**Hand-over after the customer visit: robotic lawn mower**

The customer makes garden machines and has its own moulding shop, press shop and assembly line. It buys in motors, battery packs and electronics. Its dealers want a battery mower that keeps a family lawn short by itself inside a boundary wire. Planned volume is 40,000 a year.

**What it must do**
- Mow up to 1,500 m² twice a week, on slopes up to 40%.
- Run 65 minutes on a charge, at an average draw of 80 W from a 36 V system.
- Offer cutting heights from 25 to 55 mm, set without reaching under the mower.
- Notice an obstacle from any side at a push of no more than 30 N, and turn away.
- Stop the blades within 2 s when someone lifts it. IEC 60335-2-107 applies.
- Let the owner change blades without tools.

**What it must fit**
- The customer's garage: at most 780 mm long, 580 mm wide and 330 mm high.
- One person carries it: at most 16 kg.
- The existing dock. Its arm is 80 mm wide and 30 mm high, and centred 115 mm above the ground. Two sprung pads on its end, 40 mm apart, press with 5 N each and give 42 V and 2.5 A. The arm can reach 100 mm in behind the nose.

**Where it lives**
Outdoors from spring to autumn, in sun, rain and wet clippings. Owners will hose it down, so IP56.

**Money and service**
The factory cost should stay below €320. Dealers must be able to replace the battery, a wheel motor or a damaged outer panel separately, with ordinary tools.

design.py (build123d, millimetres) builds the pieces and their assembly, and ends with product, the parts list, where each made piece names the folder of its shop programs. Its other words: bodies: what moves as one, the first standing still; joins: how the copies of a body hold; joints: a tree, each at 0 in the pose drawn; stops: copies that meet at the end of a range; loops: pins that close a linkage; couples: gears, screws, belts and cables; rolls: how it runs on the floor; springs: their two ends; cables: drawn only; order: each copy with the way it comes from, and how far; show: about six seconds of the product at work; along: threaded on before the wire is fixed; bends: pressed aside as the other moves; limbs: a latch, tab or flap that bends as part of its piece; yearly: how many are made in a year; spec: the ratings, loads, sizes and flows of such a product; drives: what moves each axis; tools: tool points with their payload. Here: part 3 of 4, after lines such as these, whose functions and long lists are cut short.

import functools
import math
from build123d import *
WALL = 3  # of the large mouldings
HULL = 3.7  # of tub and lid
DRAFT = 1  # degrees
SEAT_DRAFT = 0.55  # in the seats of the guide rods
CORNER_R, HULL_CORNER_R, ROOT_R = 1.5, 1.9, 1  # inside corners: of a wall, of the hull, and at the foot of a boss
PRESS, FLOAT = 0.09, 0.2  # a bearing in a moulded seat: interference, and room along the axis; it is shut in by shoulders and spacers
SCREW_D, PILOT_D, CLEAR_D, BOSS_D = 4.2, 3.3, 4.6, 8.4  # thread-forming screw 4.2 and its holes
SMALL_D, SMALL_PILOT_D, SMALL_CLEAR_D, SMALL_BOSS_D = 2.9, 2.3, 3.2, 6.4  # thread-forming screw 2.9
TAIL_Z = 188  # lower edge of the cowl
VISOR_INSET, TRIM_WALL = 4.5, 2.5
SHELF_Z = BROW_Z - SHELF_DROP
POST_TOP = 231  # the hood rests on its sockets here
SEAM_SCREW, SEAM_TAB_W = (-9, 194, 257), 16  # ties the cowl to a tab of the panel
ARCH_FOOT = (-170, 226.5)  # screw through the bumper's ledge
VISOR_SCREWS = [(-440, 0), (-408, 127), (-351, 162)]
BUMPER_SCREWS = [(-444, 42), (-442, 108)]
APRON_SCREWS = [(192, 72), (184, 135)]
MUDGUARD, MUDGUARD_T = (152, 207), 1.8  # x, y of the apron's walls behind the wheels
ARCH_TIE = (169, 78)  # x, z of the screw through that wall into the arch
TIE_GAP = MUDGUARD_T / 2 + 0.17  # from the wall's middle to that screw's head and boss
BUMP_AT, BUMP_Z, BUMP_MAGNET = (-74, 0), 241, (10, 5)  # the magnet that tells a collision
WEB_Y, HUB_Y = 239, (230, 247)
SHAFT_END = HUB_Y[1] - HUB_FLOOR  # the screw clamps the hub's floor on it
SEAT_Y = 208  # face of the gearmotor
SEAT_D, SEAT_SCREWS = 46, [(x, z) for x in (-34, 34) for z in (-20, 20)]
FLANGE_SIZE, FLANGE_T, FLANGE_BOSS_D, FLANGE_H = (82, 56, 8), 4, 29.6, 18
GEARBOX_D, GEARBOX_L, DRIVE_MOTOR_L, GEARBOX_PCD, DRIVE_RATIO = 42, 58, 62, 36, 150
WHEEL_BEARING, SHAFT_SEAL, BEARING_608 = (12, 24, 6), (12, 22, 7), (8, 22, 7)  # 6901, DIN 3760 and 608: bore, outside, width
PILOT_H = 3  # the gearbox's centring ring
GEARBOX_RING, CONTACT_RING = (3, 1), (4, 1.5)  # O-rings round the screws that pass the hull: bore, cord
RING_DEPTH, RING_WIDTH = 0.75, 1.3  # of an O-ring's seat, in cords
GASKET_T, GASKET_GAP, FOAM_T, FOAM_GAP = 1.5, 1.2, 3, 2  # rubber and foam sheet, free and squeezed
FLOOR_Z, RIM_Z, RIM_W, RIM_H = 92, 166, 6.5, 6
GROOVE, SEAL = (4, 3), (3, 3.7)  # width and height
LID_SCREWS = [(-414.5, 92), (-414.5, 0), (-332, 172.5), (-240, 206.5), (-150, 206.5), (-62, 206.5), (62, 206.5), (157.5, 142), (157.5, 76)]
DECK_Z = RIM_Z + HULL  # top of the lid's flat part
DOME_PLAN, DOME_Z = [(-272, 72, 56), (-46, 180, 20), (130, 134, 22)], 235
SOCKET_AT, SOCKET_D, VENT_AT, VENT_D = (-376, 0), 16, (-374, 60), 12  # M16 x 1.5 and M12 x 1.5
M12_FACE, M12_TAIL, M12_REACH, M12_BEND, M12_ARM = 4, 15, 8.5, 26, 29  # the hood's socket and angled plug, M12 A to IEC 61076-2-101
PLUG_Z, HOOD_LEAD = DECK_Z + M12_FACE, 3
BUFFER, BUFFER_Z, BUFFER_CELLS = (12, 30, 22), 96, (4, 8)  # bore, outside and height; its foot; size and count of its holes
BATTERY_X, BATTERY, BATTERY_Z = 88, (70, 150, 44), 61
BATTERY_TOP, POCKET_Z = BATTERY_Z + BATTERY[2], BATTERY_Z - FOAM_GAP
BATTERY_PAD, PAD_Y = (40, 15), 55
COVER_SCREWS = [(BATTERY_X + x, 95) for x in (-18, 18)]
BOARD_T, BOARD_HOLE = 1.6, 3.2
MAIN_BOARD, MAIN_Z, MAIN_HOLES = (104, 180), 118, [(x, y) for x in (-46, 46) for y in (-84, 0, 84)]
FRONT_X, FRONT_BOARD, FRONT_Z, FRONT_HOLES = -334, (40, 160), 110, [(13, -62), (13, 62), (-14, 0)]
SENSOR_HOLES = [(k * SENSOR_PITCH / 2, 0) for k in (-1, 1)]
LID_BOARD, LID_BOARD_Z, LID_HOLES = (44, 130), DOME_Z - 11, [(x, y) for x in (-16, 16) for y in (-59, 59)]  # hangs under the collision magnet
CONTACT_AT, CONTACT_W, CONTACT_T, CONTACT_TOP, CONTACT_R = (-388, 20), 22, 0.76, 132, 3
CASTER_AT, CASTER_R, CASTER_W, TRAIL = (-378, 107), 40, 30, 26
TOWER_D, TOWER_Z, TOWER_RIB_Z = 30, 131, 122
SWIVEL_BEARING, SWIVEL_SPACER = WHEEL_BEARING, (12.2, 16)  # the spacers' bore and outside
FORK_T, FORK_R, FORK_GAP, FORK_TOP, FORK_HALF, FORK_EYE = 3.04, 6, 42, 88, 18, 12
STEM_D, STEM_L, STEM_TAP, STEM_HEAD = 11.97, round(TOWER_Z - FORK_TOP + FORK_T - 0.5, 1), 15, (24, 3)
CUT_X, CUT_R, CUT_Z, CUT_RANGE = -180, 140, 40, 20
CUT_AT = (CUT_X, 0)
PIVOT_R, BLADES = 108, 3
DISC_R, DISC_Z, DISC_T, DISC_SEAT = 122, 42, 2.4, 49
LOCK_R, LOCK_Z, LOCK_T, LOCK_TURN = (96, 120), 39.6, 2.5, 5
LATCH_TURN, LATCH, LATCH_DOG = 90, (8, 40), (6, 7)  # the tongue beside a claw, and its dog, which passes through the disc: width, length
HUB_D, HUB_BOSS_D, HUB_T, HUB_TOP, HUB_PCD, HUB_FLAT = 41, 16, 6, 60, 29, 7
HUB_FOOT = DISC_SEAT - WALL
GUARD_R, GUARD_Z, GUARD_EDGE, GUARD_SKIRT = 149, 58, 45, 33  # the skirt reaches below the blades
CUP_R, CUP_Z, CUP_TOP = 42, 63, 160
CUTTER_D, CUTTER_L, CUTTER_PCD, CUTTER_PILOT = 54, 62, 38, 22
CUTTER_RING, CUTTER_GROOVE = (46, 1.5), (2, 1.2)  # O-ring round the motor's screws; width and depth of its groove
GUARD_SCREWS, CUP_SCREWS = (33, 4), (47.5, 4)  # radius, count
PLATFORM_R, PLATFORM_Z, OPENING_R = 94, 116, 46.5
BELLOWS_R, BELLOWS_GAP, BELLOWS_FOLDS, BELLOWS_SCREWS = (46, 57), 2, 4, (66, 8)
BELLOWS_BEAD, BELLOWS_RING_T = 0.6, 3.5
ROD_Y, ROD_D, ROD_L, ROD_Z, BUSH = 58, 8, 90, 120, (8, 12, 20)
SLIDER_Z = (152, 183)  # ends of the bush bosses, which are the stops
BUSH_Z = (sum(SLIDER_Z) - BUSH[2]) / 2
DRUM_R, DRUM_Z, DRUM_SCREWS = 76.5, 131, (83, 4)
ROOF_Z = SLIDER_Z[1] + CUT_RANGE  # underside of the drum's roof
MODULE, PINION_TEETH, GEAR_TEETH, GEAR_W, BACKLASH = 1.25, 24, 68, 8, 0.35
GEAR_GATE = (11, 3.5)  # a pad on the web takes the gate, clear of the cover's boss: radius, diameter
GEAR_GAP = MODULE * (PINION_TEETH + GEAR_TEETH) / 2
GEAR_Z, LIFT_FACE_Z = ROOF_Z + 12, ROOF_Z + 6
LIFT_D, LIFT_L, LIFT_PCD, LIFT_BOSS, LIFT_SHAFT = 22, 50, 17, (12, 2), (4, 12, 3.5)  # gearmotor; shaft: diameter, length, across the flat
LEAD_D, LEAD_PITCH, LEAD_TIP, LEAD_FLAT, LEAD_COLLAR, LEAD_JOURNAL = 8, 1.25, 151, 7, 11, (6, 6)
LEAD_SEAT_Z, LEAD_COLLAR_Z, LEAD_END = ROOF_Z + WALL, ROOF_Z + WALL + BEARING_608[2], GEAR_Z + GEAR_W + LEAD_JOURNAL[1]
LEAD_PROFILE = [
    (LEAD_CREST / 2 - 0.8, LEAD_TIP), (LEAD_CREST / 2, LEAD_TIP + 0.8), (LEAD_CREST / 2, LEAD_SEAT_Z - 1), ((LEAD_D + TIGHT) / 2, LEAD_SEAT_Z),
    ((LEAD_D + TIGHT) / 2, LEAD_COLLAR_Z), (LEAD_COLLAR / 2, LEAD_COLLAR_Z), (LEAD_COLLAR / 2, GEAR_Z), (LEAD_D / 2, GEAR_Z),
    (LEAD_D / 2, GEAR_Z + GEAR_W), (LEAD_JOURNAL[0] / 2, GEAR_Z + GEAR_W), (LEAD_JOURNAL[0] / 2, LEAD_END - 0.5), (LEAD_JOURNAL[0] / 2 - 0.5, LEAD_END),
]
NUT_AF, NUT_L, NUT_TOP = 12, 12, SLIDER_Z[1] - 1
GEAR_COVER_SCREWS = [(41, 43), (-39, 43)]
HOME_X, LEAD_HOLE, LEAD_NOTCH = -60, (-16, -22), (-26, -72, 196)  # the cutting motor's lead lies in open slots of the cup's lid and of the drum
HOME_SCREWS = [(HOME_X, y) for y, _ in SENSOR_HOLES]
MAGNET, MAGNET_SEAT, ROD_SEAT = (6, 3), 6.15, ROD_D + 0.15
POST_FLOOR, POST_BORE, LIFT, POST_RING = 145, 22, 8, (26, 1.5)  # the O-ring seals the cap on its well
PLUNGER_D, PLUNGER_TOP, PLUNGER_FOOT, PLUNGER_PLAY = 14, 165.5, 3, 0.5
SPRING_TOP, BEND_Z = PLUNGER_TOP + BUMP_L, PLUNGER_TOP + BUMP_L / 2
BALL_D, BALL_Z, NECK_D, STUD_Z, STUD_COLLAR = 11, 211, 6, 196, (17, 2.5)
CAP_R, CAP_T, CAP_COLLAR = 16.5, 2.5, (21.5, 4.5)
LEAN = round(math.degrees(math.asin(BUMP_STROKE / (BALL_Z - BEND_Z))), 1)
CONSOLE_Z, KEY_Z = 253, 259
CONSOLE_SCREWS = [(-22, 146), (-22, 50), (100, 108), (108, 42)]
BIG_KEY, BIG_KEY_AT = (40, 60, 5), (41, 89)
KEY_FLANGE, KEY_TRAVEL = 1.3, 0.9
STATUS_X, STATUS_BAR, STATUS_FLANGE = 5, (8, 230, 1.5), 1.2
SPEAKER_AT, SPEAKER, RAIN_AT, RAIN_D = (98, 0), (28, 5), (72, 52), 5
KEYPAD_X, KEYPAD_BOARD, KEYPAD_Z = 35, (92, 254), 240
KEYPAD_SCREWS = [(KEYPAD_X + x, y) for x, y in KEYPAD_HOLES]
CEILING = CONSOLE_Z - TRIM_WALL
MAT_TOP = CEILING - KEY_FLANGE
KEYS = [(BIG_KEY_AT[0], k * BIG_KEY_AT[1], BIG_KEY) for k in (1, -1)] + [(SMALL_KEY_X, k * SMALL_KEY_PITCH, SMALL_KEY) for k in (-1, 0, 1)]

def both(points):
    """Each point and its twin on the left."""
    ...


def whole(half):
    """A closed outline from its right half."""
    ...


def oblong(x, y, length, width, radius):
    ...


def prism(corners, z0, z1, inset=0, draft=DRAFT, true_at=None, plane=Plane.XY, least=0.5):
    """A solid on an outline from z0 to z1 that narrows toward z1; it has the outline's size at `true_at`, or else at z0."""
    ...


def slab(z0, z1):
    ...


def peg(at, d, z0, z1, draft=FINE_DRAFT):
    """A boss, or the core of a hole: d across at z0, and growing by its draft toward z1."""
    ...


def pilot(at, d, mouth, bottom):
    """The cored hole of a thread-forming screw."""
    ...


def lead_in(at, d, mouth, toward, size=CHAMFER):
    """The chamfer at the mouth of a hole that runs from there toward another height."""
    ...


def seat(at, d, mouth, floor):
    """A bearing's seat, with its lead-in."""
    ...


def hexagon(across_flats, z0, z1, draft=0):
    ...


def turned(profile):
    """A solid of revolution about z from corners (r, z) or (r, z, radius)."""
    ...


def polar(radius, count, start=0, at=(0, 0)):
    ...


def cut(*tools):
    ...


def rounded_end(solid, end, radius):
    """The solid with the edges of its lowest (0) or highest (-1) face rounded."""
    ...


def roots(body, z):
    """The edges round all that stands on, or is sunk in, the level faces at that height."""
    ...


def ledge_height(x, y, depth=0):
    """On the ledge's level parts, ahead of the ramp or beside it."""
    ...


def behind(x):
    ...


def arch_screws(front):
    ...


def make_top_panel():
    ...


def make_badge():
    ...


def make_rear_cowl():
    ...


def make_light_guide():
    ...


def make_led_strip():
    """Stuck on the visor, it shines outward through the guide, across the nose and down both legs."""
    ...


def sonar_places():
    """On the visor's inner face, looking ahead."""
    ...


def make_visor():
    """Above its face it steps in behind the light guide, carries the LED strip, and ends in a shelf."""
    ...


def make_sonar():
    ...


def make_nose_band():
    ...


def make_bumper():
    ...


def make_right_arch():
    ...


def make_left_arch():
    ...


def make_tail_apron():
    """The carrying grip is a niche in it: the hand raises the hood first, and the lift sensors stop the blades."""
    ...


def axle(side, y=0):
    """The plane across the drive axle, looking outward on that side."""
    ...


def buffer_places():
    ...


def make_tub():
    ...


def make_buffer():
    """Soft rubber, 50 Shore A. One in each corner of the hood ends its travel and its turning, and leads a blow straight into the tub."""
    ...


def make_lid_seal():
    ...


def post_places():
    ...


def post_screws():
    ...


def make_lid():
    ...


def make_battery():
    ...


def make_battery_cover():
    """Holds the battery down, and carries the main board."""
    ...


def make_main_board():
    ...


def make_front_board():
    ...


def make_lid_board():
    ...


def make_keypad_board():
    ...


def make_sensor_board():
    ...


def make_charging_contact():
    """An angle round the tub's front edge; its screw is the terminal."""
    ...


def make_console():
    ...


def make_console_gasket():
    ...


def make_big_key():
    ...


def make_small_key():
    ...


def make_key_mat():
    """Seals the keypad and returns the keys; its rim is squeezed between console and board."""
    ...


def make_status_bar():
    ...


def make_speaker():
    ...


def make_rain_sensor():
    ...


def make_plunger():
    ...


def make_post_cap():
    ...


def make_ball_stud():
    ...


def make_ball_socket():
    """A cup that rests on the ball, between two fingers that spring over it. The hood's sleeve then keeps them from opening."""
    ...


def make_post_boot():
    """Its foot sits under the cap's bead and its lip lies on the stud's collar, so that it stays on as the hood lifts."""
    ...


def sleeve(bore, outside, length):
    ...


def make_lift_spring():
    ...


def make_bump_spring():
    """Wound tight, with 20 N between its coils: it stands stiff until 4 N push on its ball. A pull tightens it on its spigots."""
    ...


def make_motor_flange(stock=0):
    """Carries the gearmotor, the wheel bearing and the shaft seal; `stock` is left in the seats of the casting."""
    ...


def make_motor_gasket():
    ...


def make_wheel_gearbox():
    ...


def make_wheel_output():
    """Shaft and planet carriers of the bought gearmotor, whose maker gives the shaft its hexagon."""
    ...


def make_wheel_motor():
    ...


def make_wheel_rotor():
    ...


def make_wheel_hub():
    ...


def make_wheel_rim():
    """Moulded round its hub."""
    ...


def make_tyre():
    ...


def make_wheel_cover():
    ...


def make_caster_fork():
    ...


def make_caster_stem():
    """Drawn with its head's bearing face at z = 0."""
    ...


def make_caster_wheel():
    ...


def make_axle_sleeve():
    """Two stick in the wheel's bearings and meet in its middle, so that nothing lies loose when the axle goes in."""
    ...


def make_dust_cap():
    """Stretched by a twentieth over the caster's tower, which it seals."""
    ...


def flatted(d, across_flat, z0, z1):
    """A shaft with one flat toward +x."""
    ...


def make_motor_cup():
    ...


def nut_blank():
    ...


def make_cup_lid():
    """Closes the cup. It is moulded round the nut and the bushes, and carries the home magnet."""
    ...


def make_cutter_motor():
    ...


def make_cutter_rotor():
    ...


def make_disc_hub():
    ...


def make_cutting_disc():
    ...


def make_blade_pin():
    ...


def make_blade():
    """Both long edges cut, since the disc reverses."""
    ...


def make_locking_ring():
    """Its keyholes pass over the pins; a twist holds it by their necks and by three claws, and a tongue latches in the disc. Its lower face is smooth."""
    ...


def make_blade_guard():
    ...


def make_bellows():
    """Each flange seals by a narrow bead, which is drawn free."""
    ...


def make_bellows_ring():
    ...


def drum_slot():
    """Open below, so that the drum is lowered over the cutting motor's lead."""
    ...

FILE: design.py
def make_drum():
    top, (_, bearing_d, bearing_w), motor = ROOF_Z + WALL, BEARING_608, (GEAR_GAP, 0)
    rods, feet = both([(0, ROD_Y)]), polar(*DRUM_SCREWS, 45)
    with BuildPart() as drum:
        add(peg((0, 0), 2 * DRUM_R - 2.6, top, DRUM_Z, DRAFT))
        fillet(drum.edges().group_by(Axis.Z)[-1], 2.5)
        add([peg((0, 0), 2 * DRUM_R + 8, DRUM_Z, DRUM_Z + WALL, draft=0)] + [peg(p, 13, DRUM_Z, DRUM_Z + WALL, draft=0) for p in feet])
        add([peg(p, ROD_D + 5.5, ROD_Z + ROD_L + WALL, top - 1) for p in rods])
        add([peg((0, 0), bearing_d + 6, top + bearing_w, top - 1), peg(motor, LIFT_D + 6, LIFT_FACE_Z + WALL, top - 1)])
        fillet(roots(drum, DRUM_Z + WALL), CORNER_R)
        fillet(roots(drum, top), ROOT_R)
        cut(rounded_end(peg((0, 0), 2 * DRUM_R - 8, ROOF_Z, DRUM_Z, DRAFT), -1, CORNER_R))
        add([peg(p, SMALL_BOSS_D, ROOF_Z - 7, ROOF_Z + 1) for p in both(GEAR_COVER_SCREWS) + HOME_SCREWS])
        cut(*[pilot(p, SMALL_PILOT_D, top, ROOF_Z - 7) for p in both(GEAR_COVER_SCREWS) + HOME_SCREWS])
        cut(*[peg(p, ROD_SEAT, ROD_Z + ROD_L, ROOF_Z, SEAT_DRAFT) for p in rods], *[peg(p, CLEAR_D, DRUM_Z, DRUM_Z + WALL, draft=0) for p in feet])
        cut(*[lead_in(p, ROD_SEAT, ROOF_Z, top, 0.8) for p in rods])
        for p in feet:  # each foot goes over its boss
            add(peg(p, 12.6, DRUM_Z - 3, DRUM_Z))
            cut(peg(p, BOSS_D + 0.3, DRUM_Z, DRUM_Z - 3), lead_in(p, BOSS_D + 0.3, DRUM_Z - 3, DRUM_Z, 0.8))
        cut(seat((0, 0), bearing_d - PRESS, top + bearing_w, top), peg((0, 0), bearing_d - 4, ROOF_Z, top, draft=0), drum_slot())
        cut(peg(motor, LIFT_D + 0.6, LIFT_FACE_Z, ROOF_Z), peg(motor, LIFT_BOSS[0] + 0.1, LIFT_FACE_Z, LIFT_FACE_Z + WALL, draft=0))
        cut(*[peg(p, 2.7, LIFT_FACE_Z, LIFT_FACE_Z + WALL, draft=0) for p in polar(LIFT_PCD / 2, 4, 45, motor)])
    return drum.part


def gear_face(teeth, turn=0):
    """Involute teeth of 20 degrees, each flank an arc through three of its points; a tooth points along `turn`."""
    pitch = MODULE * teeth / 2
    base, root, tip = pitch * math.cos(math.radians(20)), pitch - 1.25 * MODULE, pitch + MODULE
    involute = lambda r: math.tan(math.acos(base / r)) - math.acos(base / r)
    half = lambda r: (math.pi * MODULE - BACKLASH) / (4 * pitch) + involute(pitch) - involute(max(r, base))
    edges = []
    for k in range(teeth):
        at = lambda r, side, step=0: Vector(r, 0).rotate(Axis.Z, turn + (k + step) * 360 / teeth + side * math.degrees(half(r)))
        rising, falling = [at(r, -1) for r in (root, pitch, tip)], [at(r, 1) for r in (tip, pitch, root)]
        edges += [Edge.make_three_point_arc(*rising), Edge.make_line(rising[-1], falling[0]), Edge.make_three_point_arc(*falling), Edge.make_line(falling[-1], at(root, -1, 1))]
    return Face(Wire(edges))


def make_height_gear():
    rim = MODULE * (GEAR_TEETH / 2 - 1.25) - 2.4
    with BuildPart() as gear:
        extrude(gear_face(GEAR_TEETH), GEAR_W, dir=(0, 0, 1))
        for floor, face in ((GEAR_W / 2 + 1.3, GEAR_W), (GEAR_W / 2 - 1.3, 0)):  # cored from both sides
            cut(peg((0, 0), 2 * rim, floor, face, 2) - peg((0, 0), LEAD_D + 5.5, face, floor, 2))
        add(peg((GEAR_GATE[0], 0), GEAR_GATE[1], GEAR_W, GEAR_W / 2, 2))
        cut(flatted(LEAD_D + 0.05, LEAD_FLAT + 0.05, 0, GEAR_W))
    return gear.part

def make_height_pinion():
    rim = MODULE * (PINION_TEETH / 2 - 1.25) - 2
    with BuildPart() as pinion:
        extrude(gear_face(PINION_TEETH, 180 / PINION_TEETH), GEAR_W, dir=(0, 0, 1))
        cut(peg((0, 0), 2 * rim, 2.6, GEAR_W, 2) - peg((0, 0), LIFT_SHAFT[0] + 5, GEAR_W, 2.6, 2))
        cut(flatted(LIFT_SHAFT[0] - 0.04, LIFT_SHAFT[2] - 0.04, 0, GEAR_W), lead_in((0, 0), LIFT_SHAFT[0] - 0.04, 0, GEAR_W, 0.3))
    return pinion.part


def make_height_screw():
    with BuildPart() as screw:
        add(turned([(0, LEAD_TIP), *LEAD_PROFILE, (0, LEAD_END)]))
        cut(behind(LEAD_FLAT - LEAD_D / 2) & slab(GEAR_Z, GEAR_Z + GEAR_W))
    return screw.part


def gear_cover_plan():
    big, small = MODULE * (GEAR_TEETH / 2 + 1) + WALL + 2.3, MODULE * (PINION_TEETH / 2 + 1) + WALL + 2.3
    lean = math.asin((big - small) / GEAR_GAP)
    waist, nose = big * math.tan(math.pi / 4 + lean / 2), small * math.tan(math.pi / 4 - lean / 2)
    return whole([(-big, waist, big - 1), (GEAR_GAP + small, nose, small - 1)])


def make_gear_cover():
    plan, foot, ceiling = gear_cover_plan(), ROOF_Z + WALL, GEAR_Z + GEAR_W + 2
    with BuildPart() as cover:
        add(prism(plan, foot, ceiling + WALL))
        fillet(cover.edges().group_by(Axis.Z)[-1], CORNER_R + WALL)
        add([prism(oblong(x * 0.93, y * 0.93, 16, 16, 5), foot, foot + WALL, draft=0) for x, y in both(GEAR_COVER_SCREWS)])
        cut(rounded_end(prism(plan, foot, ceiling, WALL), -1, CORNER_R))
        add(peg((0, 0), 11, GEAR_Z + GEAR_W + 0.2, ceiling + 1))  # keeps gear and screw down
        cut(peg((0, 0), LEAD_JOURNAL[0] + 0.2, GEAR_Z, ceiling + WALL, draft=0), *[peg(p, SMALL_CLEAR_D, foot, foot + WALL, draft=0) for p in both(GEAR_COVER_SCREWS)])
    return cover.part


def make_height_motor():
    (boss_d, boss_h), r = LIFT_BOSS, LIFT_D / 2
    with BuildPart() as motor:
        add(turned([(2.05, boss_h), (boss_d / 2, boss_h), (boss_d / 2, 0), (r, 0), (r, -18), (r - 0.2, -18), (r - 0.2, -LIFT_L), (r - 1, -LIFT_L), (r - 1, -LIFT_L - 7, 1), (0, -LIFT_L - 7), (0, -4), (2.05, -4)]))
        with PolarLocations(LIFT_PCD / 2, 4, 45):
            Cylinder(1.25, 2 * 4, mode=Mode.SUBTRACT)
    return motor.part


def make_height_shaft():
    d, length, flat = LIFT_SHAFT
    with BuildPart() as shaft:
        add([peg((0, 0), d, -4, length - 8, draft=0), flatted(d, flat, length - 8, length)])
        chamfer(shaft.edges().group_by(Axis.Z)[-1], 0.3)
    return shaft.part


# ---------------------------------------------------------------- standard parts


def screw(d, length, head_d, head_h, crest, socket, tip=0):
    """A screw whose head bears on z = 0; `crest` rounds the head, `tip` is the length of its point."""
    end = [(d * 0.1, -length), (d / 2, tip - length)] if tip else [(d * 0.39, -length), (d / 2, d * 0.12 - length)]
    with BuildPart() as part:
        add(turned([(0, -length), *end, (d / 2, 0), (head_d / 2, 0), (head_d / 2, head_h, crest), (0, head_h)]))
        cut(hexagon(socket, head_h * 0.4, head_h))
    return part.part


def tapping_screw(d, length):
    return screw(d, length, 1.9 * d, 0.83 * d, 0.42 * d, 0.7 * d, 0.8 * d)


def cap_screw(d, length):
    """ISO 4762."""
    head_d, socket = {2.5: (4.5, 2), 3: (5.5, 2.5), 4: (7, 3), 6: (10, 5)}[d]
    return screw(d, length, head_d, d, 0.1 * d, socket)


def nut(d, across_flats, height, collar=0):
    """`collar` is the height of a nylon insert."""
    with BuildPart() as part:
        add(hexagon(across_flats, 0, height))
        if collar:
            add(turned([(0, height), (0.47 * across_flats, height), (0.4 * across_flats, height + collar), (0, height + collar)]))
        cut(peg((0, 0), d, 0, height + collar, draft=0))
    return part.part


def bearing_rings(bore, outside, width):
    """The inner ring, and the outer ring with its balls and seals."""
    split = bore + 0.32 * (outside - bore)
    r, land = split / 2 + 0.05, outside / 2 - 0.12 * (outside - bore)
    return sleeve(bore, split, width), turned([(r, 0.3), (land, 0.3), (land, 0), (outside / 2, 0), (outside / 2, width), (land, width), (land, width - 0.3), (r, width - 0.3)])


def o_ring(bore, cord):
    return Solid.make_torus((bore + cord) / 2, cord / 2)


def make_height_nut():
    with BuildPart() as insert:
        add(nut_blank())
        cut(peg((0, 0), LEAD_D, NUT_TOP, NUT_TOP - NUT_L, draft=0))
    return insert.part


def make_guide_bush():
    return sleeve(BUSH[0] + 0.05, *BUSH[1:])


def make_shaft_seal():
    """Its lips are drawn free; its rubber jacket, 0.2 over the bore, is drawn as fitted"""
    bore, outside, width = SHAFT_SEAL
    r, big = bore / 2, outside / 2
    with BuildPart() as seal:
        add(turned([(r + 1.5, 0), (big - 0.4, 0), (big, 0.7), (big, width), (big - 1.3, width), (big - 1.3, 2), (r + 2.1, 2), (r + 2.4, width - 0.4), (r + 1.6, width - 0.4), (r - 0.3, 5), (r + 1.4, 2), (r - 0.1, 0.5)]))
    return seal.part


def make_hood_socket():
    """Its thread points down."""
    with BuildPart() as socket:
        add([peg((0, 0), SOCKET_D, -M12_TAIL, 0, draft=0), peg((0, 0), 20, 0, M12_FACE, draft=0)])
        cut(seat((0, 0), 12, M12_FACE, M12_FACE - M12_REACH - 0.5))
        add(peg((0, 0), 8.4, M12_FACE - M12_REACH - 0.5, M12_FACE - 0.5, draft=0))
    return socket.part


def make_hood_plug():
    """Moulded on the hood's three leads; drawn with its ring's shoulder at z = 0."""
    bend = M12_BEND - M12_REACH
    with BuildPart() as plug:
        add(turned([(4.35, 0), (4.35, -M12_REACH), (5.5, -M12_REACH), (6, 0.5 - M12_REACH), (6, 0), (9, 0), (9, 7), (7, 7), (7, bend + 7, 3), (0, bend + 7), (0, 0)]))
        add(Plane.YZ * peg((0, bend), 12, 0, M12_ARM, -2))
    return plug.part


def make_guide_rod():
    r = ROD_D / 2
    with BuildPart() as rod:
        add(turned([(0, 0), (r - 0.8, 0), (r, 0.8), (r, ROD_L - 0.8), (r - 0.8, ROD_L), (0, ROD_L)]))
    return rod.part


def make_vent():
    with BuildPart() as vent:
        add([peg((0, 0), VENT_D, -8, 0, draft=0), hexagon(16, 0, 4), peg((0, 0), 15, 4, 7.5, draft=0)])
        cut(peg((0, 0), 7, -8, 4, draft=0))
    return vent.part


def make_ring_terminal():
    with BuildPart() as terminal:
        with BuildSketch():
            Circle(4)
            with Locations((6, 0)):
                Rectangle(8, 3.4)
            Circle(2.15, mode=Mode.SUBTRACT)
        extrude(amount=0.8)
        with Locations((13, 0, 2.2)):
            Cylinder(2.2, 8, rotation=(0, 90, 0))
    return terminal.part


# ---------------------------------------------------------------- places


def at(point, z, turn=0):
    return Location((point[0], point[1], z), turn)


def under(point, z):
    """Turned over: a screw that goes in from below."""
    return Location((point[0], point[1], z), (180, 0, 0))


SIDES = (-1, 1)  # left, right
AXLES = [axle(side).location for side in SIDES]
SEATS = [axle(side, SEAT_Y).location for side in SIDES]
CASTERS = [at((CASTER_AT[0], side * CASTER_AT[1]), 0) for side in SIDES]
CASTER_AXLES = [place * Location((TRAIL, 0, CASTER_R), (90 * side, 0, 0)) for place, side in zip(CASTERS, SIDES)]
SWIVEL_BEARINGS = [place * Pos(Z=z) for place in CASTERS for z in (FLOOR_Z, TOWER_Z - SWIVEL_BEARING[2])]
ROLLER_BEARINGS = [place * Pos(Z=z) for place in CASTER_AXLES for z in (-CASTER_W / 2, CASTER_W / 2 - BEARING_608[2])]
CUTTER = at(CUT_AT, 0)
PIVOTS = [CUTTER * Rot(Z=360 * k / BLADES) * Pos(PIVOT_R, 0) for k in range(BLADES)]
LIFT_MOTOR = CUTTER * Pos(GEAR_GAP, 0, LIFT_FACE_Z)
POST_PLACES = post_places()
SENSOR_Z = POST_FLOOR - 2
SENSORS = [*[place * under((0, 0), SENSOR_Z) for place in POST_PLACES], CUTTER * at((HOME_X, 0), LEAD_SEAT_Z, 90)]
LID_BOARD_PLACE = under(BUMP_AT, LID_BOARD_Z)
CONTACTS = both([CONTACT_AT])
ARCH_SCREWS = arch_screws(front=True) + arch_screws(front=False)
TIE_SCREWS = [Plane((ARCH_TIE[0], side * (MUDGUARD[1] - TIE_GAP), ARCH_TIE[1]), z_dir=(0, -side, 0)).location for side in SIDES]
LEDGE_SCREWS = [under(p, ledge_height(p[0] - SCREW_D, p[1], TRIM_WALL + WALL)) for p in both(BUMPER_SCREWS + [ARCH_FOOT])]
STEM_SPACER_L, TOWER_SPACER_L = FLOOR_Z - FORK_TOP, TOWER_Z - FLOOR_Z - 2 * SWIVEL_BEARING[2]

if __name__ == "__main__":
    rim, tyre, wheel_cover, wheel_hub = make_wheel_rim(), make_tyre(), make_wheel_cover(), make_wheel_hub()
    flange, gasket, shaft_seal = make_motor_flange(), make_motor_gasket(), make_shaft_seal()
    gearbox, output, wheel_motor, wheel_rotor = make_wheel_gearbox(), make_wheel_output(), make_wheel_motor(), make_wheel_rotor()
    fork, stem, roller, dust_cap = make_caster_fork(), make_caster_stem(), make_caster_wheel(), make_dust_cap()
    plunger, post_cap, stud, socket, boot = make_plunger(), make_post_cap(), make_ball_stud(), make_ball_socket(), make_post_boot()
    lift_spring, bump_spring, sensor_board, sonar = make_lift_spring(), make_bump_spring(), make_sensor_board(), make_sonar()
    blade, blade_pin, big_key, small_key = make_blade(), make_blade_pin(), make_big_key(), make_small_key()
    contact, terminal = make_charging_contact(), make_ring_terminal()
    contact_ring, gearbox_ring, post_ring = o_ring(*CONTACT_RING), o_ring(*GEARBOX_RING), o_ring(*POST_RING)
    buffer, pad = make_buffer(), prism(oblong(0, 0, *BATTERY_PAD, 0), 0, FOAM_T, draft=0)
    inner_608, outer_608 = bearing_rings(*BEARING_608)
    inner_6901, outer_6901 = bearing_rings(*WHEEL_BEARING)
    screw_13, screw_16, small_screw, bellows_screw = (tapping_screw(*size) for size in ((SCREW_D, 13), (SCREW_D, 16), (SMALL_D, 9.5), (SMALL_D, 13)))
    m25x6, m3x10, m4x10, m4x12, m4x14, m6x60 = (cap_screw(*size) for size in ((2.5, 6), (3, 10), (4, 10), (4, 12), (4, 14), (6, 60)))
    button_m6x16 = screw(6, 16, 10.5, 3.3, 2.4, 4)
    m4_nut, m6_nut = nut(4, 7, 3.2, 1.8), nut(6, 10, 5.2, 1.8)
    wheel_washer, stem_washer, hub_washer, disc_washer = sleeve(6.4, 24, 2), sleeve(6.4, 17, 3), sleeve(4.3, 12, 1.6), sleeve(4.3, 12, 1)
    m4_washer, wave_washer, buffer_washer, bonded_seal = sleeve(4.3, 9, 0.8), sleeve(4.3, 9, 0.5), sleeve(4.3, 16, 1.2), sleeve(4.1, 7.2, 1)
    magnet, rod, bush = peg((0, 0), MAGNET[0], 0, MAGNET[1], draft=0), make_guide_rod(), make_guide_bush()
    stem_spacer, tower_spacer, axle_sleeve = sleeve(*SWIVEL_SPACER, STEM_SPACER_L), sleeve(*SWIVEL_SPACER, TOWER_SPACER_L), make_axle_sleeve()

    assembly = Compound(children=[
        Location() * make_tub(),  # Tub-1
        Pos(Z=RIM_Z - GROOVE[1]) * make_lid_seal(),  # Lid seal-1
        Location() * make_lid(),  # Lid-1
        *[at(p, DECK_Z) * screw_16 for p in both(LID_SCREWS)],  # Lid screw
        at(SOCKET_AT, DECK_Z) * make_hood_socket(),  # Hood socket-1
        at(SOCKET_AT, PLUG_Z) * make_hood_plug(),  # Hood plug-1
        at(VENT_AT, DECK_Z) * make_vent(),  # Vent-1
        under(SOCKET_AT, RIM_Z) * nut(SOCKET_D, 19, 3),  # Socket nut-1
        under(VENT_AT, RIM_Z) * nut(VENT_D, 17, 4),  # Vent nut-1
        LID_BOARD_PLACE * make_lid_board(),  # Lid board-1
        *[LID_BOARD_PLACE * at(p, BOARD_T) * small_screw for p in LID_HOLES],  # Lid board screw
        *[at(p, BUFFER_Z) * buffer for p in buffer_places()],  # Buffer
        *[under(p, BUFFER_Z) * buffer_washer for p in buffer_places()],  # Buffer washer
        *[under(p, BUFFER_Z - 1.2) * screw_16 for p in buffer_places()],  # Buffer screw
        at((BATTERY_X, 0), BATTERY_Z) * make_battery(),  # Battery-1
        *[at(p, BATTERY_Z - FOAM_T) * pad for p in both([(BATTERY_X, PAD_Y)])],  # Battery pad
        at((BATTERY_X, 0), BATTERY_TOP) * make_battery_cover(),  # Battery cover-1
        *[at(p, BATTERY_TOP + TRIM_WALL) * screw_13 for p in both(COVER_SCREWS)],  # Battery screw
        at((BATTERY_X, 0), MAIN_Z) * make_main_board(),  # Main board-1
        *[at((BATTERY_X + x, y), MAIN_Z + BOARD_T) * small_screw for x, y in MAIN_HOLES],  # Main board screw
        at((FRONT_X, 0), FRONT_Z) * make_front_board(),  # Front board-1
        *[at((FRONT_X + x, y), FRONT_Z + BOARD_T) * small_screw for x, y in FRONT_HOLES],  # Front board screw
        *[at(p, FLOOR_Z) * contact for p in CONTACTS],  # Charging contact
        *[at(p, FLOOR_Z + RING_DEPTH * CONTACT_RING[1] / 2) * contact_ring for p in CONTACTS],  # Contact seal
        *[under(p, FLOOR_Z - CONTACT_T) * bonded_seal for p in CONTACTS],  # Contact screw seal
        *[under(p, FLOOR_Z - CONTACT_T - 1) * m4x14 for p in CONTACTS],  # Contact screw
        *[at(p, FLOOR_Z + HULL) * terminal for p in CONTACTS],  # Ring terminal
        *[at(p, FLOOR_Z + HULL + 0.8) * wave_washer for p in CONTACTS],  # Contact washer
        *[at(p, FLOOR_Z + HULL + 1.3) * m4_nut for p in CONTACTS],  # Contact nut
        *[place * flange for place in SEATS],  # Motor flange
        *[place * Pos(Z=-GASKET_GAP) * gasket for place in SEATS],  # Motor gasket
        *[place * at(p, FLANGE_T) * screw_13 for place in SEATS for p in SEAT_SCREWS],  # Flange screw
        *[place * gearbox for place in SEATS],  # Wheel gearbox
        *[place * output for place in SEATS],  # Wheel shaft
        *[place * wheel_motor for place in SEATS],  # Wheel motor
        *[place * wheel_rotor for place in SEATS],  # Wheel rotor
        *[place * at(p, FLANGE_T) * m3x10 for place in SEATS for p in polar(GEARBOX_PCD / 2, 4, 45)],  # Gearbox screw
        *[place * at(p, RING_DEPTH * GEARBOX_RING[1] / 2) * gearbox_ring for place in SEATS for p in polar(GEARBOX_PCD / 2, 4, 45)],  # Gearbox seal
        *[place * Pos(Z=PILOT_H) * inner_6901 for place in SEATS],  # Wheel bearing inner
        *[place * Pos(Z=PILOT_H) * outer_6901 for place in SEATS],  # Wheel bearing outer
        *[place * under((0, 0), PILOT_H + WHEEL_BEARING[2] + SHAFT_SEAL[2] + 0.3) * shaft_seal for place in SEATS],  # Shaft seal
        *[place * wheel_hub for place in AXLES],  # Wheel hub
        *[place * rim for place in AXLES],  # Wheel rim
        *[place * tyre for place in AXLES],  # Tyre
        *[place * Pos(Z=HUB_Y[1]) * wheel_washer for place in AXLES],  # Wheel washer
        *[place * Pos(Z=HUB_Y[1] + 2) * button_m6x16 for place in AXLES],  # Wheel screw
        *[place * wheel_cover for place in AXLES],  # Wheel cover
        *[place * fork for place in CASTERS],  # Caster fork
        *[place * Pos(Z=FORK_TOP - FORK_T) * stem for place in CASTERS],  # Caster stem
        *[place * Pos(Z=FORK_TOP) * stem_spacer for place in CASTERS],  # Stem spacer
        *[place * Pos(Z=FLOOR_Z + SWIVEL_BEARING[2]) * tower_spacer for place in CASTERS],  # Tower spacer
        *[place * inner_6901 for place in SWIVEL_BEARINGS],  # Swivel bearing inner
        *[place * outer_6901 for place in SWIVEL_BEARINGS],  # Swivel bearing outer
        *[place * Pos(Z=TOWER_Z) * stem_washer for place in CASTERS],  # Stem washer
        *[place * Pos(Z=TOWER_Z + 3) * button_m6x16 for place in CASTERS],  # Stem screw
        *[place * Pos(Z=TOWER_Z) * dust_cap for place in CASTERS],  # Dust cap
        *[place * roller for place in CASTER_AXLES],  # Caster wheel
        *[place * inner_608 for place in ROLLER_BEARINGS],  # Caster bearing inner
        *[place * outer_608 for place in ROLLER_BEARINGS],  # Caster bearing outer
        *[place * Rot(X=turn) * axle_sleeve for place in CASTER_AXLES for turn in (180, 0)],  # Axle sleeve
        *[place * under((0, 0), -FORK_GAP / 2 - FORK_T) * m6x60 for place in CASTER_AXLES],  # Caster axle
        *[place * Pos(Z=FORK_GAP / 2 + FORK_T) * m6_nut for place in CASTER_AXLES],  # Axle nut
        *[CUTTER * at(p, ROD_Z) * rod for p in both([(0, ROD_Y)])],  # Guide rod
        CUTTER * make_drum(),  # Drum-1
        *[CUTTER * at(p, DRUM_Z + WALL) * screw_13 for p in polar(*DRUM_SCREWS, 45)],  # Drum screw
        CUTTER * Pos(Z=LEAD_SEAT_Z) * inner_608,  # Height bearing inner-1
        CUTTER * Pos(Z=LEAD_SEAT_Z) * outer_608,  # Height bearing outer-1
        CUTTER * make_height_screw(),  # Height screw-1
        CUTTER * Pos(Z=GEAR_Z) * make_height_gear(),  # Height gear-1
        CUTTER * Pos(GEAR_GAP, 0, GEAR_Z) * make_height_pinion(),  # Height pinion-1
        LIFT_MOTOR * make_height_motor(),  # Height motor-1
        LIFT_MOTOR * make_height_shaft(),  # Height motor shaft-1
        *[LIFT_MOTOR * at(p, WALL) * m25x6 for p in polar(LIFT_PCD / 2, 4, 45)],  # Height motor screw
        CUTTER * make_gear_cover(),  # Gear cover-1
        *[CUTTER * at(p, LEAD_SEAT_Z + WALL) * small_screw for p in both(GEAR_COVER_SCREWS)],  # Gear cover screw
        *[place * sensor_board for place in SENSORS],  # Sensor board
        *[place * at(p, BOARD_T) * small_screw for place in SENSORS for p in SENSOR_HOLES],  # Sensor screw
        CUTTER * make_motor_cup(),  # Motor cup-1
        CUTTER * make_cup_lid(),  # Cup lid-1
        *[CUTTER * at(p, CUP_TOP + WALL) * screw_13 for p in polar(*CUP_SCREWS, 45)],  # Cup screw
        CUTTER * make_height_nut(),  # Height nut-1
        *[CUTTER * at(p, BUSH_Z) * bush for p in both([(0, ROD_Y)])],  # Guide bush
        CUTTER * at((HOME_X, 0), SLIDER_Z[1] - 1 - MAGNET[1]) * magnet,  # Home magnet-1
        CUTTER * Pos(Z=CUP_Z + WALL) * make_cutter_motor(),  # Cutting motor-1
        CUTTER * Pos(Z=CUP_Z + WALL) * make_cutter_rotor(),  # Cutting rotor-1
        CUTTER * Pos(Z=CUP_Z + WALL - CUTTER_GROOVE[1] / 2) * o_ring(*CUTTER_RING),  # Cutting motor seal-1
        *[CUTTER * under(p, CUP_Z) * m4_washer for p in polar(CUTTER_PCD / 2, 4, 45)],  # Cutting motor washer
        *[CUTTER * under(p, CUP_Z - 0.8) * m4x10 for p in polar(CUTTER_PCD / 2, 4, 45)],  # Cutting motor screw
        CUTTER * make_bellows(),  # Bellows-1
        CUTTER * make_bellows_ring(),  # Bellows ring-1
        *[CUTTER * under(p, PLATFORM_Z - BELLOWS_GAP - BELLOWS_RING_T) * bellows_screw for p in polar(*BELLOWS_SCREWS, 22.5)],  # Bellows screw
        CUTTER * make_blade_guard(),  # Blade guard-1
        *[CUTTER * under(p, GUARD_Z) * screw_16 for p in polar(*GUARD_SCREWS)],  # Guard screw
        CUTTER * make_disc_hub(),  # Disc hub-1
        CUTTER * under((0, 0), HUB_FOOT) * hub_washer,  # Hub washer-1
        CUTTER * under((0, 0), HUB_FOOT - 1.6) * m4x12,  # Hub screw-1
        CUTTER * make_cutting_disc(),  # Cutting disc-1
        *[CUTTER * under(p, HUB_FOOT) * disc_washer for p in polar(HUB_PCD / 2, BLADES, 60)],  # Disc washer
        *[CUTTER * under(p, HUB_FOOT - 1) * m4x10 for p in polar(HUB_PCD / 2, BLADES, 60)],  # Disc screw
        *[place * blade_pin for place in PIVOTS],  # Blade pin
        *[place * Pos(Z=CUT_Z) * blade for place in PIVOTS],  # Blade
        CUTTER * make_locking_ring(),  # Locking ring-1
        Location() * make_console(),  # Console-1
        Pos(Z=DOME_Z) * make_console_gasket(),  # Console gasket-1
        *[under(p, DOME_Z - HULL) * screw_16 for p in both(CONSOLE_SCREWS)],  # Console screw
        at((BIG_KEY_AT[0], -BIG_KEY_AT[1]), MAT_TOP) * big_key,  # Stop key-1
        at(BIG_KEY_AT, MAT_TOP) * big_key,  # Info key-1
        *[at(p, MAT_TOP) * small_key for p in KEYS[2:]],  # Small key
        Location() * make_key_mat(),  # Key mat-1
        at((STATUS_X, 0), CEILING) * make_status_bar(),  # Status bar-1
        at(SPEAKER_AT, CEILING) * make_speaker(),  # Speaker-1
        at(RAIN_AT, CEILING) * make_rain_sensor(),  # Rain sensor-1
        at((KEYPAD_X, 0), KEYPAD_Z) * make_keypad_board(),  # Keypad board-1
        *[under(p, KEYPAD_Z) * small_screw for p in KEYPAD_SCREWS],  # Keypad screw
        *[place * plunger for place in POST_PLACES],  # Plunger
        *[place * Pos(Z=POST_FLOOR) * magnet for place in POST_PLACES],  # Plunger magnet
        *[place * Pos(Z=POST_FLOOR + PLUNGER_FOOT) * lift_spring for place in POST_PLACES],  # Lift spring
        *[place * post_cap for place in POST_PLACES],  # Post cap
        *[place * Pos(Z=DECK_Z - RING_DEPTH * POST_RING[1] / 2) * post_ring for place in POST_PLACES],  # Post seal
        *[at(p, DECK_Z + CAP_T) * small_screw for p in post_screws()],  # Cap screw
        *[place * Pos(Z=PLUNGER_TOP) * bump_spring for place in POST_PLACES],  # Bump spring
        *[place * stud for place in POST_PLACES],  # Ball stud
        *[place * boot for place in POST_PLACES],  # Post boot
        *[Pos(place.position) * socket for place in POST_PLACES],  # Ball socket
        Location() * make_top_panel(),  # Top panel-1
        Location() * make_badge(),  # Badge-1
        at(BUMP_AT, BUMP_Z) * peg((0, 0), BUMP_MAGNET[0], 0, BUMP_MAGNET[1], draft=0),  # Bump magnet-1
        Location() * make_rear_cowl(),  # Rear cowl-1
        *[under(p, p[2] - WALL) * screw_13 for p in both([SEAM_SCREW])],  # Seam screw
        *[place * Pos(Z=POST_TOP + TRIM_WALL) * screw_13 for place in POST_PLACES],  # Hood screw
        Location() * make_light_guide(),  # Light guide-1
        Location() * make_led_strip(),  # LED strip-1
        Location() * make_visor(),  # Visor-1
        *[under(p, SHELF_Z - TRIM_WALL) * screw_13 for p in both(VISOR_SCREWS)],  # Visor screw
        *[place * sonar for place in sonar_places()],  # Ultrasonic sensor
        Location() * make_nose_band(),  # Nose band-1
        Location() * make_bumper(),  # Bumper-1
        *[place * screw_16 for place in LEDGE_SCREWS],  # Bumper screw
        Location() * make_left_arch(),  # Left arch-1
        Location() * make_right_arch(),  # Right arch-1
        *[under(p, p[2] - WALL) * screw_13 for p in ARCH_SCREWS],  # Arch screw
        Location() * make_tail_apron(),  # Tail apron-1
        *[under(p, TAIL_Z - WALL) * screw_16 for p in both(APRON_SCREWS)],  # Apron screw
        *[place * screw_13 for place in TIE_SCREWS],  # Tie screw
    ])


# ---------------------------------------------------------------- product

GREY, ORANGE, BLACK, ANTHRACITE = "#c5cbd2 plastic", "#ee6e1e plastic", "#161719 plastic", "#2a2c30 plastic"
WHEEL_DRIVE = "brushless planetary gearbox motor 42 mm, 36 V, 150:1, 40 rpm, 5 N m, 1 A, with Hall sensors"
CUTTER_DRIVE = "brushless motor 54 mm, 36 V, 2400 rpm, 0.25 N m, 2 A, with Hall sensors, two ball bearings and a shaft seal"
HEIGHT_DRIVE = "planetary gear motor 22 mm, 12 V, 400 rpm, 0.07 N m, 0.45 A, encoder"


def made(material, finish, folder=None, **more):
    return {"folder": folder, "material": material, "finish": finish, **more}


def unit(name, material, finish, grams, **more):
    return {"bought": name, "material": material, "finish": finish, "grams": grams, **more}


def tapped(d, pitch, places, z0, z1, male=False):
    return [{"male": male, "d": d, "pitch": pitch, "from": [*p, z0], "to": [*p, z1]} for p in places]


def spacer(length):
    return unit(f"spacer sleeve 12.2 x 16 x {length:g}, stainless", "stainless steel 304", "stainless steel", round(0.67 * length, 1))


PIECES = {
    "Top panel": made("ASA", GREY),
    "Badge": made("ASA", ORANGE),
    "Rear cowl": made("ASA", ORANGE),
    "Nose band": made("ASA", ORANGE),
    "Visor": made("ASA", BLACK),
    "Light guide": made("PC", "#7fe07a plastic"),
    "Bumper": made("PP", ANTHRACITE),
    "Left arch": made("PP", ANTHRACITE),
    "Right arch": made("PP", ANTHRACITE),
    "Tail apron": made("PP", ANTHRACITE),
    "Tub": made("PP-GF30", ANTHRACITE),
    "Lid": made("PP-GF30", ANTHRACITE),
    "Lid seal": made("silicone", "grey rubber"),
    "Buffer": made("rubber EPDM", "black rubber"),
    "Battery cover": made("PP-GF30", ANTHRACITE),
    "Main board": made("FR4", "green"),
    "Front board": made("FR4", "green"),
    "Lid board": made("FR4", "green"),
    "Keypad board": made("FR4", "green"),
    "Sensor board": made("FR4", "green"),
    "Charging contact": made("phosphor bronze", "nickel"),
    "Motor flange": made("aluminium A380", "aluminium"),
    "Motor gasket": made("rubber EPDM", "black rubber"),
    "Wheel hub": made("sintered stainless steel", "stainless steel"),
    "Wheel rim": made("PP-GF30", ORANGE),
    "Tyre": made("TPE", "black rubber"),
    "Wheel cover": made("ASA", ANTHRACITE),
    "Caster fork": made("structural steel S355", "zinc steel"),
    "Caster stem": made("cold-heading steel C10C", "zinc steel", threads=tapped(6, 1, [(0, 0)], STEM_L, STEM_L - STEM_TAP)),
    "Caster wheel": made("PA6", BLACK),
    "Dust cap": made("rubber EPDM", "black rubber"),
    "Drum": made("PP-GF30", ANTHRACITE),
    "Gear cover": made("PP-GF30", ANTHRACITE),
    "Height screw": made("stainless steel 303", "stainless steel", threads=tapped(LEAD_D, LEAD_PITCH, [(0, 0)], LEAD_TIP, ROOF_Z, male=True)),
    "Height gear": made("acetal (POM)", "white plastic"),
    "Height pinion": made("PA6", "#d8d2bd plastic"),
    "Motor cup": made("PA6-GF30", BLACK),
    "Cup lid": made("PA6-GF30", BLACK),
    "Bellows": made("rubber EPDM", "black rubber"),
    "Bellows ring": made("PP-GF30", ANTHRACITE),
    "Blade guard": made("PP-GF30", ANTHRACITE),
    "Disc hub": made("aluminium 6061-T6", "aluminium", threads=tapped(4, 0.7, polar(HUB_PCD / 2, BLADES, 60), DISC_SEAT, DISC_SEAT + HUB_T)),

    "Cutting disc": made("PA6-GF30", "#55585c plastic"),
    "Blade pin": made("stainless steel 304", "stainless steel"),
    "Blade": made("stainless steel 420", "stainless steel"),
    "Locking ring": made("PA6-GF30", ORANGE),
    "Console": made("ASA", BLACK),
    "Console gasket": made("foam", "black rubber"),  # closed-cell EPDM
    "Stop key": made("ASA", "#d8322c plastic", "big_key"),
    "Info key": made("ASA", ANTHRACITE, "big_key"),
    "Small key": made("ASA", ANTHRACITE),
    "Key mat": made("silicone", "grey rubber"),
    "Status bar": made("PC", "#2c6a4c plastic"),
    "Plunger": made("PA6", "#d8d2bd plastic"),
    "Post cap": made("PP-GF30", ANTHRACITE),
    "Ball stud": made("PA6", BLACK),
    "Ball socket": made("acetal (POM)", "white plastic"),
    "Post boot": made("rubber EPDM", "black rubber"),
    "Lift spring": made("stainless steel 304", "stainless steel"),
    "Bump spring": made("stainless spring steel 301", "stainless steel"),
    "Wheel gearbox": unit(WHEEL_DRIVE, "steel", "steel", 260, threads=tapped(3, 0.5, polar(GEARBOX_PCD / 2, 4, 45), 0, -8)),
    "Wheel shaft": unit(WHEEL_DRIVE, "steel", "steel", 200, threads=tapped(6, 1, [(0, 0)], SHAFT_END - SEAT_Y, SHAFT_END - SEAT_Y - 16)),
    "Wheel motor": unit(WHEEL_DRIVE, "steel and copper", "black paint", 340),
    "Wheel rotor": unit(WHEEL_DRIVE, "steel", "steel", 100),
    "Cutting motor": unit(CUTTER_DRIVE, "steel and copper", "black paint", 560, threads=tapped(4, 0.7, polar(CUTTER_PCD / 2, 4, 45), 0, 9)),
    "Cutting rotor": unit(CUTTER_DRIVE, "steel", "steel", 190, threads=tapped(4, 0.7, [(0, 0)], HUB_FOOT + 0.5 - CUP_Z - WALL, HUB_FOOT + 12.5 - CUP_Z - WALL)),
    "Height motor": unit(HEIGHT_DRIVE, "steel and zinc", "steel", 82, threads=tapped(2.5, 0.45, polar(LIFT_PCD / 2, 4, 45), 0, -4)),
    "Height motor shaft": unit(HEIGHT_DRIVE, "steel", "steel", 2),
    "Battery": unit("lithium-ion battery pack 36 V 3 Ah 10 A, with protection board and thermistor", "cells in a plastic case", "#24456e plastic", 830),
    "LED strip": unit("sealed zigzag LED strip 12 V 4 W, addressable RGB, 8 wide, bends in its plane, self-adhesive", "silicone", "white plastic", 18, flexible=True),
    "Ultrasonic sensor": unit("sealed ultrasonic distance sensor 40 kHz 12 V", "ABS", "#1e1f22 plastic", 9),
    "Speaker": unit("waterproof loudspeaker 28 x 5, 8 ohm, 0.5 W", "zinc steel", "black", 6),
    "Rain sensor": unit("rain sensor with concentric stainless electrodes, 3.3 V", "stainless steel 304", "stainless steel", 1),
    "Shaft seal": unit("rotary shaft seal 12 x 22 x 7, type AS, nbr", "rubber", "black rubber", 4.1),
    "Guide bush": unit("sintered bronze bush 8 x 12 x 20, oiled after moulding", "sintered bronze", "bronze", 8.4),
    "Height nut": unit("brass insert M8 x 12 for moulding in, hexagon 12 with a groove", "brass", "brass", 7, threads=tapped(LEAD_D, LEAD_PITCH, [(0, 0)], NUT_TOP, NUT_TOP - NUT_L)),
    "Battery pad": unit("self-adhesive foam pad 40 x 15 x 3", "foam", "black rubber", 0.3),
    "Hood socket": unit("circular connector M12 A, 5 pins, panel socket M16 x 1.5 with O-ring and lead, IP67, 4 A", "brass", "nickel", 20, threads=tapped(SOCKET_D, 1.5, [(0, 0)], 0, -M12_TAIL, male=True) + tapped(12, 1, [(0, 0)], M12_FACE, M12_FACE - M12_REACH)),
    "Hood plug": unit("circular connector M12 A, 5 pins, angled plug moulded on three leads, IP67, 4 A", "TPU and brass", BLACK, 18, threads=tapped(12, 1, [(0, 0)], 0, -M12_REACH, male=True)),
    "Socket nut": unit("panel nut M16 x 1.5, brass", "brass", "nickel", 3, threads=tapped(SOCKET_D, 1.5, [(0, 0)], 0, 3)),
    "Vent": unit("membrane vent plug M12 x 1.5, IP68, with O-ring", "PA6", BLACK, 3, threads=tapped(VENT_D, 1.5, [(0, 0)], 0, -8, male=True)),
    "Vent nut": unit("gland locknut M12 x 1.5, nylon", "PA6", BLACK, 1, threads=tapped(VENT_D, 1.5, [(0, 0)], 0, 4)),
    "Ring terminal": unit("ring terminal M4, 1 mm2", "copper", "tin", 0.8),
    "Wheel washer": unit("mudguard washer 6.4 x 24 x 2, stainless", "stainless steel 304", "stainless steel", 6.6),
    "Stem washer": unit("heavy washer DIN 7349 M6, stainless", "stainless steel 304", "stainless steel", 4.6),
    "Hub washer": unit("heavy washer DIN 7349 M4, stainless", "stainless steel 304", "stainless steel", 1.2),
    "Disc washer": unit("large washer ISO 7093 M4, stainless", "stainless steel 304", "stainless steel", 0.8),
    "Buffer washer": unit("mudguard washer 4.3 x 16 x 1.2, stainless", "stainless steel 304", "stainless steel", 1.8),
    "Contact screw seal": unit("bonded seal M4, 4.1 x 7.2 x 1, stainless and nitrile", "stainless steel 304", "stainless steel", 0.2),
    **{f"{place} bearing {ring}": unit("sealed ball bearing 608-2RS, 8 x 22 x 7", "steel", "steel", grams) for place in ("Caster", "Height") for ring, grams in (("inner", 4), ("outer", 8))},
    **{f"Swivel bearing {ring}": unit("sealed ball bearing 6901-2RS, 12 x 24 x 6", "steel", "steel", grams) for ring, grams in (("inner", 4), ("outer", 7))},
    "Stem spacer": spacer(STEM_SPACER_L),
    "Tower spacer": spacer(TOWER_SPACER_L),
    "Axle sleeve": unit("flanged reducing sleeve for a 608 castor wheel, 6.2 x 8 x 15, flange 12 x 5.9, stainless", "stainless steel 304", "stainless steel", 6),
}
for piece, entry in PIECES.items():
    if "folder" in entry and not entry["folder"]:
        entry["folder"] = piece.lower().replace(" ", "_")
STANDARD = {
    "TAPPING 4.2x13": ["Battery screw", "Flange screw", "Drum screw", "Cup screw", "Hood screw", "Seam screw", "Visor screw", "Arch screw", "Tie screw"],
    "TAPPING 4.2x16": ["Lid screw", "Buffer screw", "Guard screw", "Console screw", "Bumper screw", "Apron screw"],
    "TAPPING 2.9x9.5": ["Main board screw", "Front board screw", "Lid board screw", "Gear cover screw", "Sensor screw", "Keypad screw", "Cap screw"],
    "TAPPING 2.9x13": ["Bellows screw"],
    "ISO4762 M2.5x6": ["Height motor screw"],
    "ISO4762 M3x10": ["Gearbox screw"],
    "ISO4762 M4x10": ["Cutting motor screw", "Disc screw"],
    "ISO4762 M4x12": ["Hub screw"],
    "ISO4762 M4x14": ["Contact screw"],
    "ISO4762 M6x60": ["Caster axle"],
    "ISO7380 M6x16": ["Wheel screw", "Stem screw"],
    "ISO10511 M4": ["Contact nut"],
    "ISO7040 M6": ["Axle nut"],
    "ISO2338 8x90": ["Guide rod"],
    "ISO7089 M4": ["Cutting motor washer"],
    "DIN137 M4": ["Contact washer"],
    "MAGNET 6x3": ["Home magnet", "Plunger magnet"],
    "MAGNET 10x5": ["Bump magnet"],
    "BEARING 6901": ["Wheel bearing inner", "Wheel bearing outer"],
    "ORING 3x1": ["Gearbox seal"],
    "ORING 4x1.5": ["Contact seal"],
    "ORING 26x1.5": ["Post seal"],
    "ORING 46x1.5": ["Cutting motor seal"],
}
PIECES |= {piece: {"bought": size} for size, pieces in STANDARD.items() for piece in pieces}
# The machine screws whose heads stand in wet grass are stainless, A2-70.
for piece in ("Contact screw", "Caster axle", "Wheel screw", "Gearbox screw", "Cutting motor screw", "Hub screw", "Disc screw"):
    PIECES[piece] |= {"material": "stainless steel 304", "finish": "stainless steel"}


def each(piece, count, first=1):
    return [f"{piece}-{k}" for k in range(first, first + count)]


def of(k, *pieces):
    return [f"{piece}-{k}" for piece in pieces]


def put(copies, way, travel, **more):
    return {"put": [copies] if isinstance(copies, str) else copies, "from": list(way), "travel": travel, **more}


def group(name, first, *steps):
    return {"group": name, "steps": [{"put": [first] if isinstance(first, str) else first}, *steps]}


def rings(place, k):
    return of(k, f"{place} bearing inner", f"{place} bearing outer")


def hinge(name, on, moves, point, axis, **more):
    return {"name": name, "type": "hinge", "on": on, "moves": moves, "at": list(point), "axis": list(axis), **more}


UP, DOWN, ALONG_Y = (0, 0, 1), (0, 0, -1), (0, 1, 0)
HANDS = [(1, "left", -1), (2, "right", 1)]
POST_COUNT = len(POST_PLACES)
POST_POINTS = [tuple(place.position)[:2] for place in POST_PLACES]
KEY_COPIES = {"info key": "Info key-1", "stop key": "Stop key-1", "lock key": "Small key-1", "start key": "Small key-2", "home key": "Small key-3"}
LEAD_RATIO = 360 / LEAD_PITCH
LATCH_BOX = [[-LATCH[1] / 2, PIVOT_R - LATCH[0] / 2 - 1, LOCK_Z - LOCK_T - 1], [LATCH[1] / 2 + 1, PIVOT_R + LATCH[0] / 2 + 1, DISC_Z + DISC_T + 1]]

BODIES = {
    "chassis": ["Tub-1"],
    "hood": of(1, "Top panel", "Badge", "Bump magnet", "Rear cowl", "Light guide", "LED strip", "Visor", "Nose band", "Bumper", "Left arch", "Right arch", "Tail apron")
    + [copy for piece in ("Hood screw", "Ball socket") for copy in each(piece, POST_COUNT)]
    + each("Visor screw", 5) + each("Ultrasonic sensor", 2) + each("Bumper screw", 6) + each("Arch screw", 8) + each("Apron screw", 4) + each("Tie screw", 2) + each("Seam screw", 2),
    "plungers": [copy for piece in ("Plunger", "Plunger magnet", "Bump spring") for copy in each(piece, POST_COUNT)],
    **{f"post {k}": [f"Ball stud-{k}"] for k in range(1, POST_COUNT + 1)},
    "deck": of(1, "Motor cup", "Cup lid", "Height nut", "Home magnet", "Cutting motor", "Cutting motor seal", "Blade guard") + each("Guide bush", 2)
    + [copy for piece in ("Cup screw", "Cutting motor washer", "Cutting motor screw", "Guard screw") for copy in each(piece, 4)],
    "disc": of(1, "Cutting disc", "Cutting rotor", "Disc hub", "Hub washer", "Hub screw", "Locking ring") + [copy for piece in ("Disc washer", "Disc screw", "Blade pin") for copy in each(piece, BLADES)],
    "height screw": of(1, "Height screw", "Height gear", "Height bearing inner"),
    "height pinion": of(1, "Height pinion", "Height motor shaft"),
    **{name: [copy] for name, copy in KEY_COPIES.items()},
    **{f"blade {k}": [f"Blade-{k}"] for k in range(1, BLADES + 1)},
}
JOINTS = [
    {"name": "cutting height", "type": "slide", "on": "chassis", "moves": "deck", "at": [*CUT_AT, CUP_TOP], "axis": UP, "range": [-CUT_RANGE, CUT_RANGE]},
    hinge("height screw", "chassis", "height screw", (*CUT_AT, GEAR_Z), UP),
    hinge("height pinion", "chassis", "height pinion", (CUT_X + GEAR_GAP, 0, GEAR_Z), UP),
    hinge("cutting disc", "deck", "disc", (*CUT_AT, DISC_SEAT), UP),
    *[hinge(f"blade {k}", "disc", f"blade {k}", (*point, CUT_Z), UP) for k, point in enumerate(polar(PIVOT_R, BLADES, 0, CUT_AT), 1)],
    {"name": "hood lift", "type": "slide", "on": "chassis", "moves": "plungers", "at": [*POST_POINTS[0], DECK_Z], "axis": UP, "range": [0, LIFT]},
    hinge("hood bump", "plungers", "post 1", (*POST_POINTS[0], BEND_Z), ALONG_Y, range=[-LEAN, LEAN], flexes="Bump spring-1"),
    *[hinge(f"post {k}", "plungers", f"post {k}", (*p, BEND_Z), ALONG_Y, range=[-LEAN, LEAN], flexes=f"Bump spring-{k}") for k, p in enumerate(POST_POINTS[1:], 2)],
    hinge("hood ball", "post 1", "hood", (*POST_POINTS[0], BALL_Z), ALONG_Y, range=[-LEAN, LEAN]),
    *[{"name": name, "type": "slide", "on": "chassis", "moves": name, "at": [x, y, KEY_Z], "axis": DOWN, "range": [0, KEY_TRAVEL]} for name, (x, y, _) in zip(KEY_COPIES, KEYS)],
]
COUPLES = [
    {"follows": "height screw", "drive": "cutting height", "ratio": -LEAD_RATIO, "between": ["Height screw-1", "Height nut-1"]},
    {"follows": "height pinion", "drive": "height screw", "ratio": -GEAR_TEETH / PINION_TEETH, "between": ["Height pinion-1", "Height gear-1"]},
]
DRIVES = [
    {"joint": "cutting height", "by": ["Height motor-1", "Height motor shaft-1"], "rated": 150, "peak": 300, "speed": 2.9},
    {"joint": "cutting disc", "by": ["Cutting motor-1", "Cutting rotor-1"], "rated": 0.25, "peak": 0.5, "speed": 2400 * 6},
]
JOINS = [
    ["Badge-1", "Top panel-1", "glue"],
    ["LED strip-1", "Visor-1", "glue"],
    ["Status bar-1", "Console-1", "glue"],
    ["Speaker-1", "Console-1", "glue"],
    ["Rain sensor-1", "Console-1", "glue"],
    ["Home magnet-1", "Cup lid-1", "glue"],
    ["Height bearing outer-1", "Drum-1", "press"],
    ["Height pinion-1", "Height motor shaft-1", "press"],
    ["Height bearing inner-1", "Height screw-1", "press"],
    ["Bump magnet-1", "Top panel-1", "glue"],
    *[["Cup lid-1", copy, "overmould"] for copy in ["Height nut-1", *each("Guide bush", 2)]],
    *[["Cutting disc-1", copy, "overmould"] for copy in each("Blade pin", BLADES)],
    *[[copy, "Battery-1", "glue"] for copy in each("Battery pad", 2)],
    *[[copy, "Visor-1", "glue"] for copy in each("Ultrasonic sensor", 2)],
    *[[copy, "Tub-1", "press"] for copy in each("Dust cap", 2) + each("Swivel bearing outer", 4) + each("Buffer", 4)],
]
LOCKED = [("Hub screw-1", "Cutting rotor-1"), *[(copy, "Disc hub-1") for copy in each("Disc screw", BLADES)], *[(copy, "Cutting motor-1") for copy in each("Cutting motor screw", 4)]]
for k, _, _ in HANDS:
    LOCKED += [of(k, "Wheel screw", "Wheel shaft"), of(k, "Stem screw", "Caster stem"), *[(copy, f"Wheel gearbox-{k}") for copy in each("Gearbox screw", 4, 4 * k - 3)]]
JOINS += [[*pair, "glue"] for pair in LOCKED]
for k in range(1, POST_COUNT + 1):
    JOINS += [[*of(k, a, b), how] for a, b, how in (("Plunger magnet", "Plunger", "glue"), ("Bump spring", "Plunger", "press"), ("Bump spring", "Ball stud", "press"), ("Ball socket", "Ball stud", "snap"), ("Post boot", "Post cap", "press"))]

DRIVE_STEPS, CASTER_STEPS, WHEEL_STEPS = [], [], []
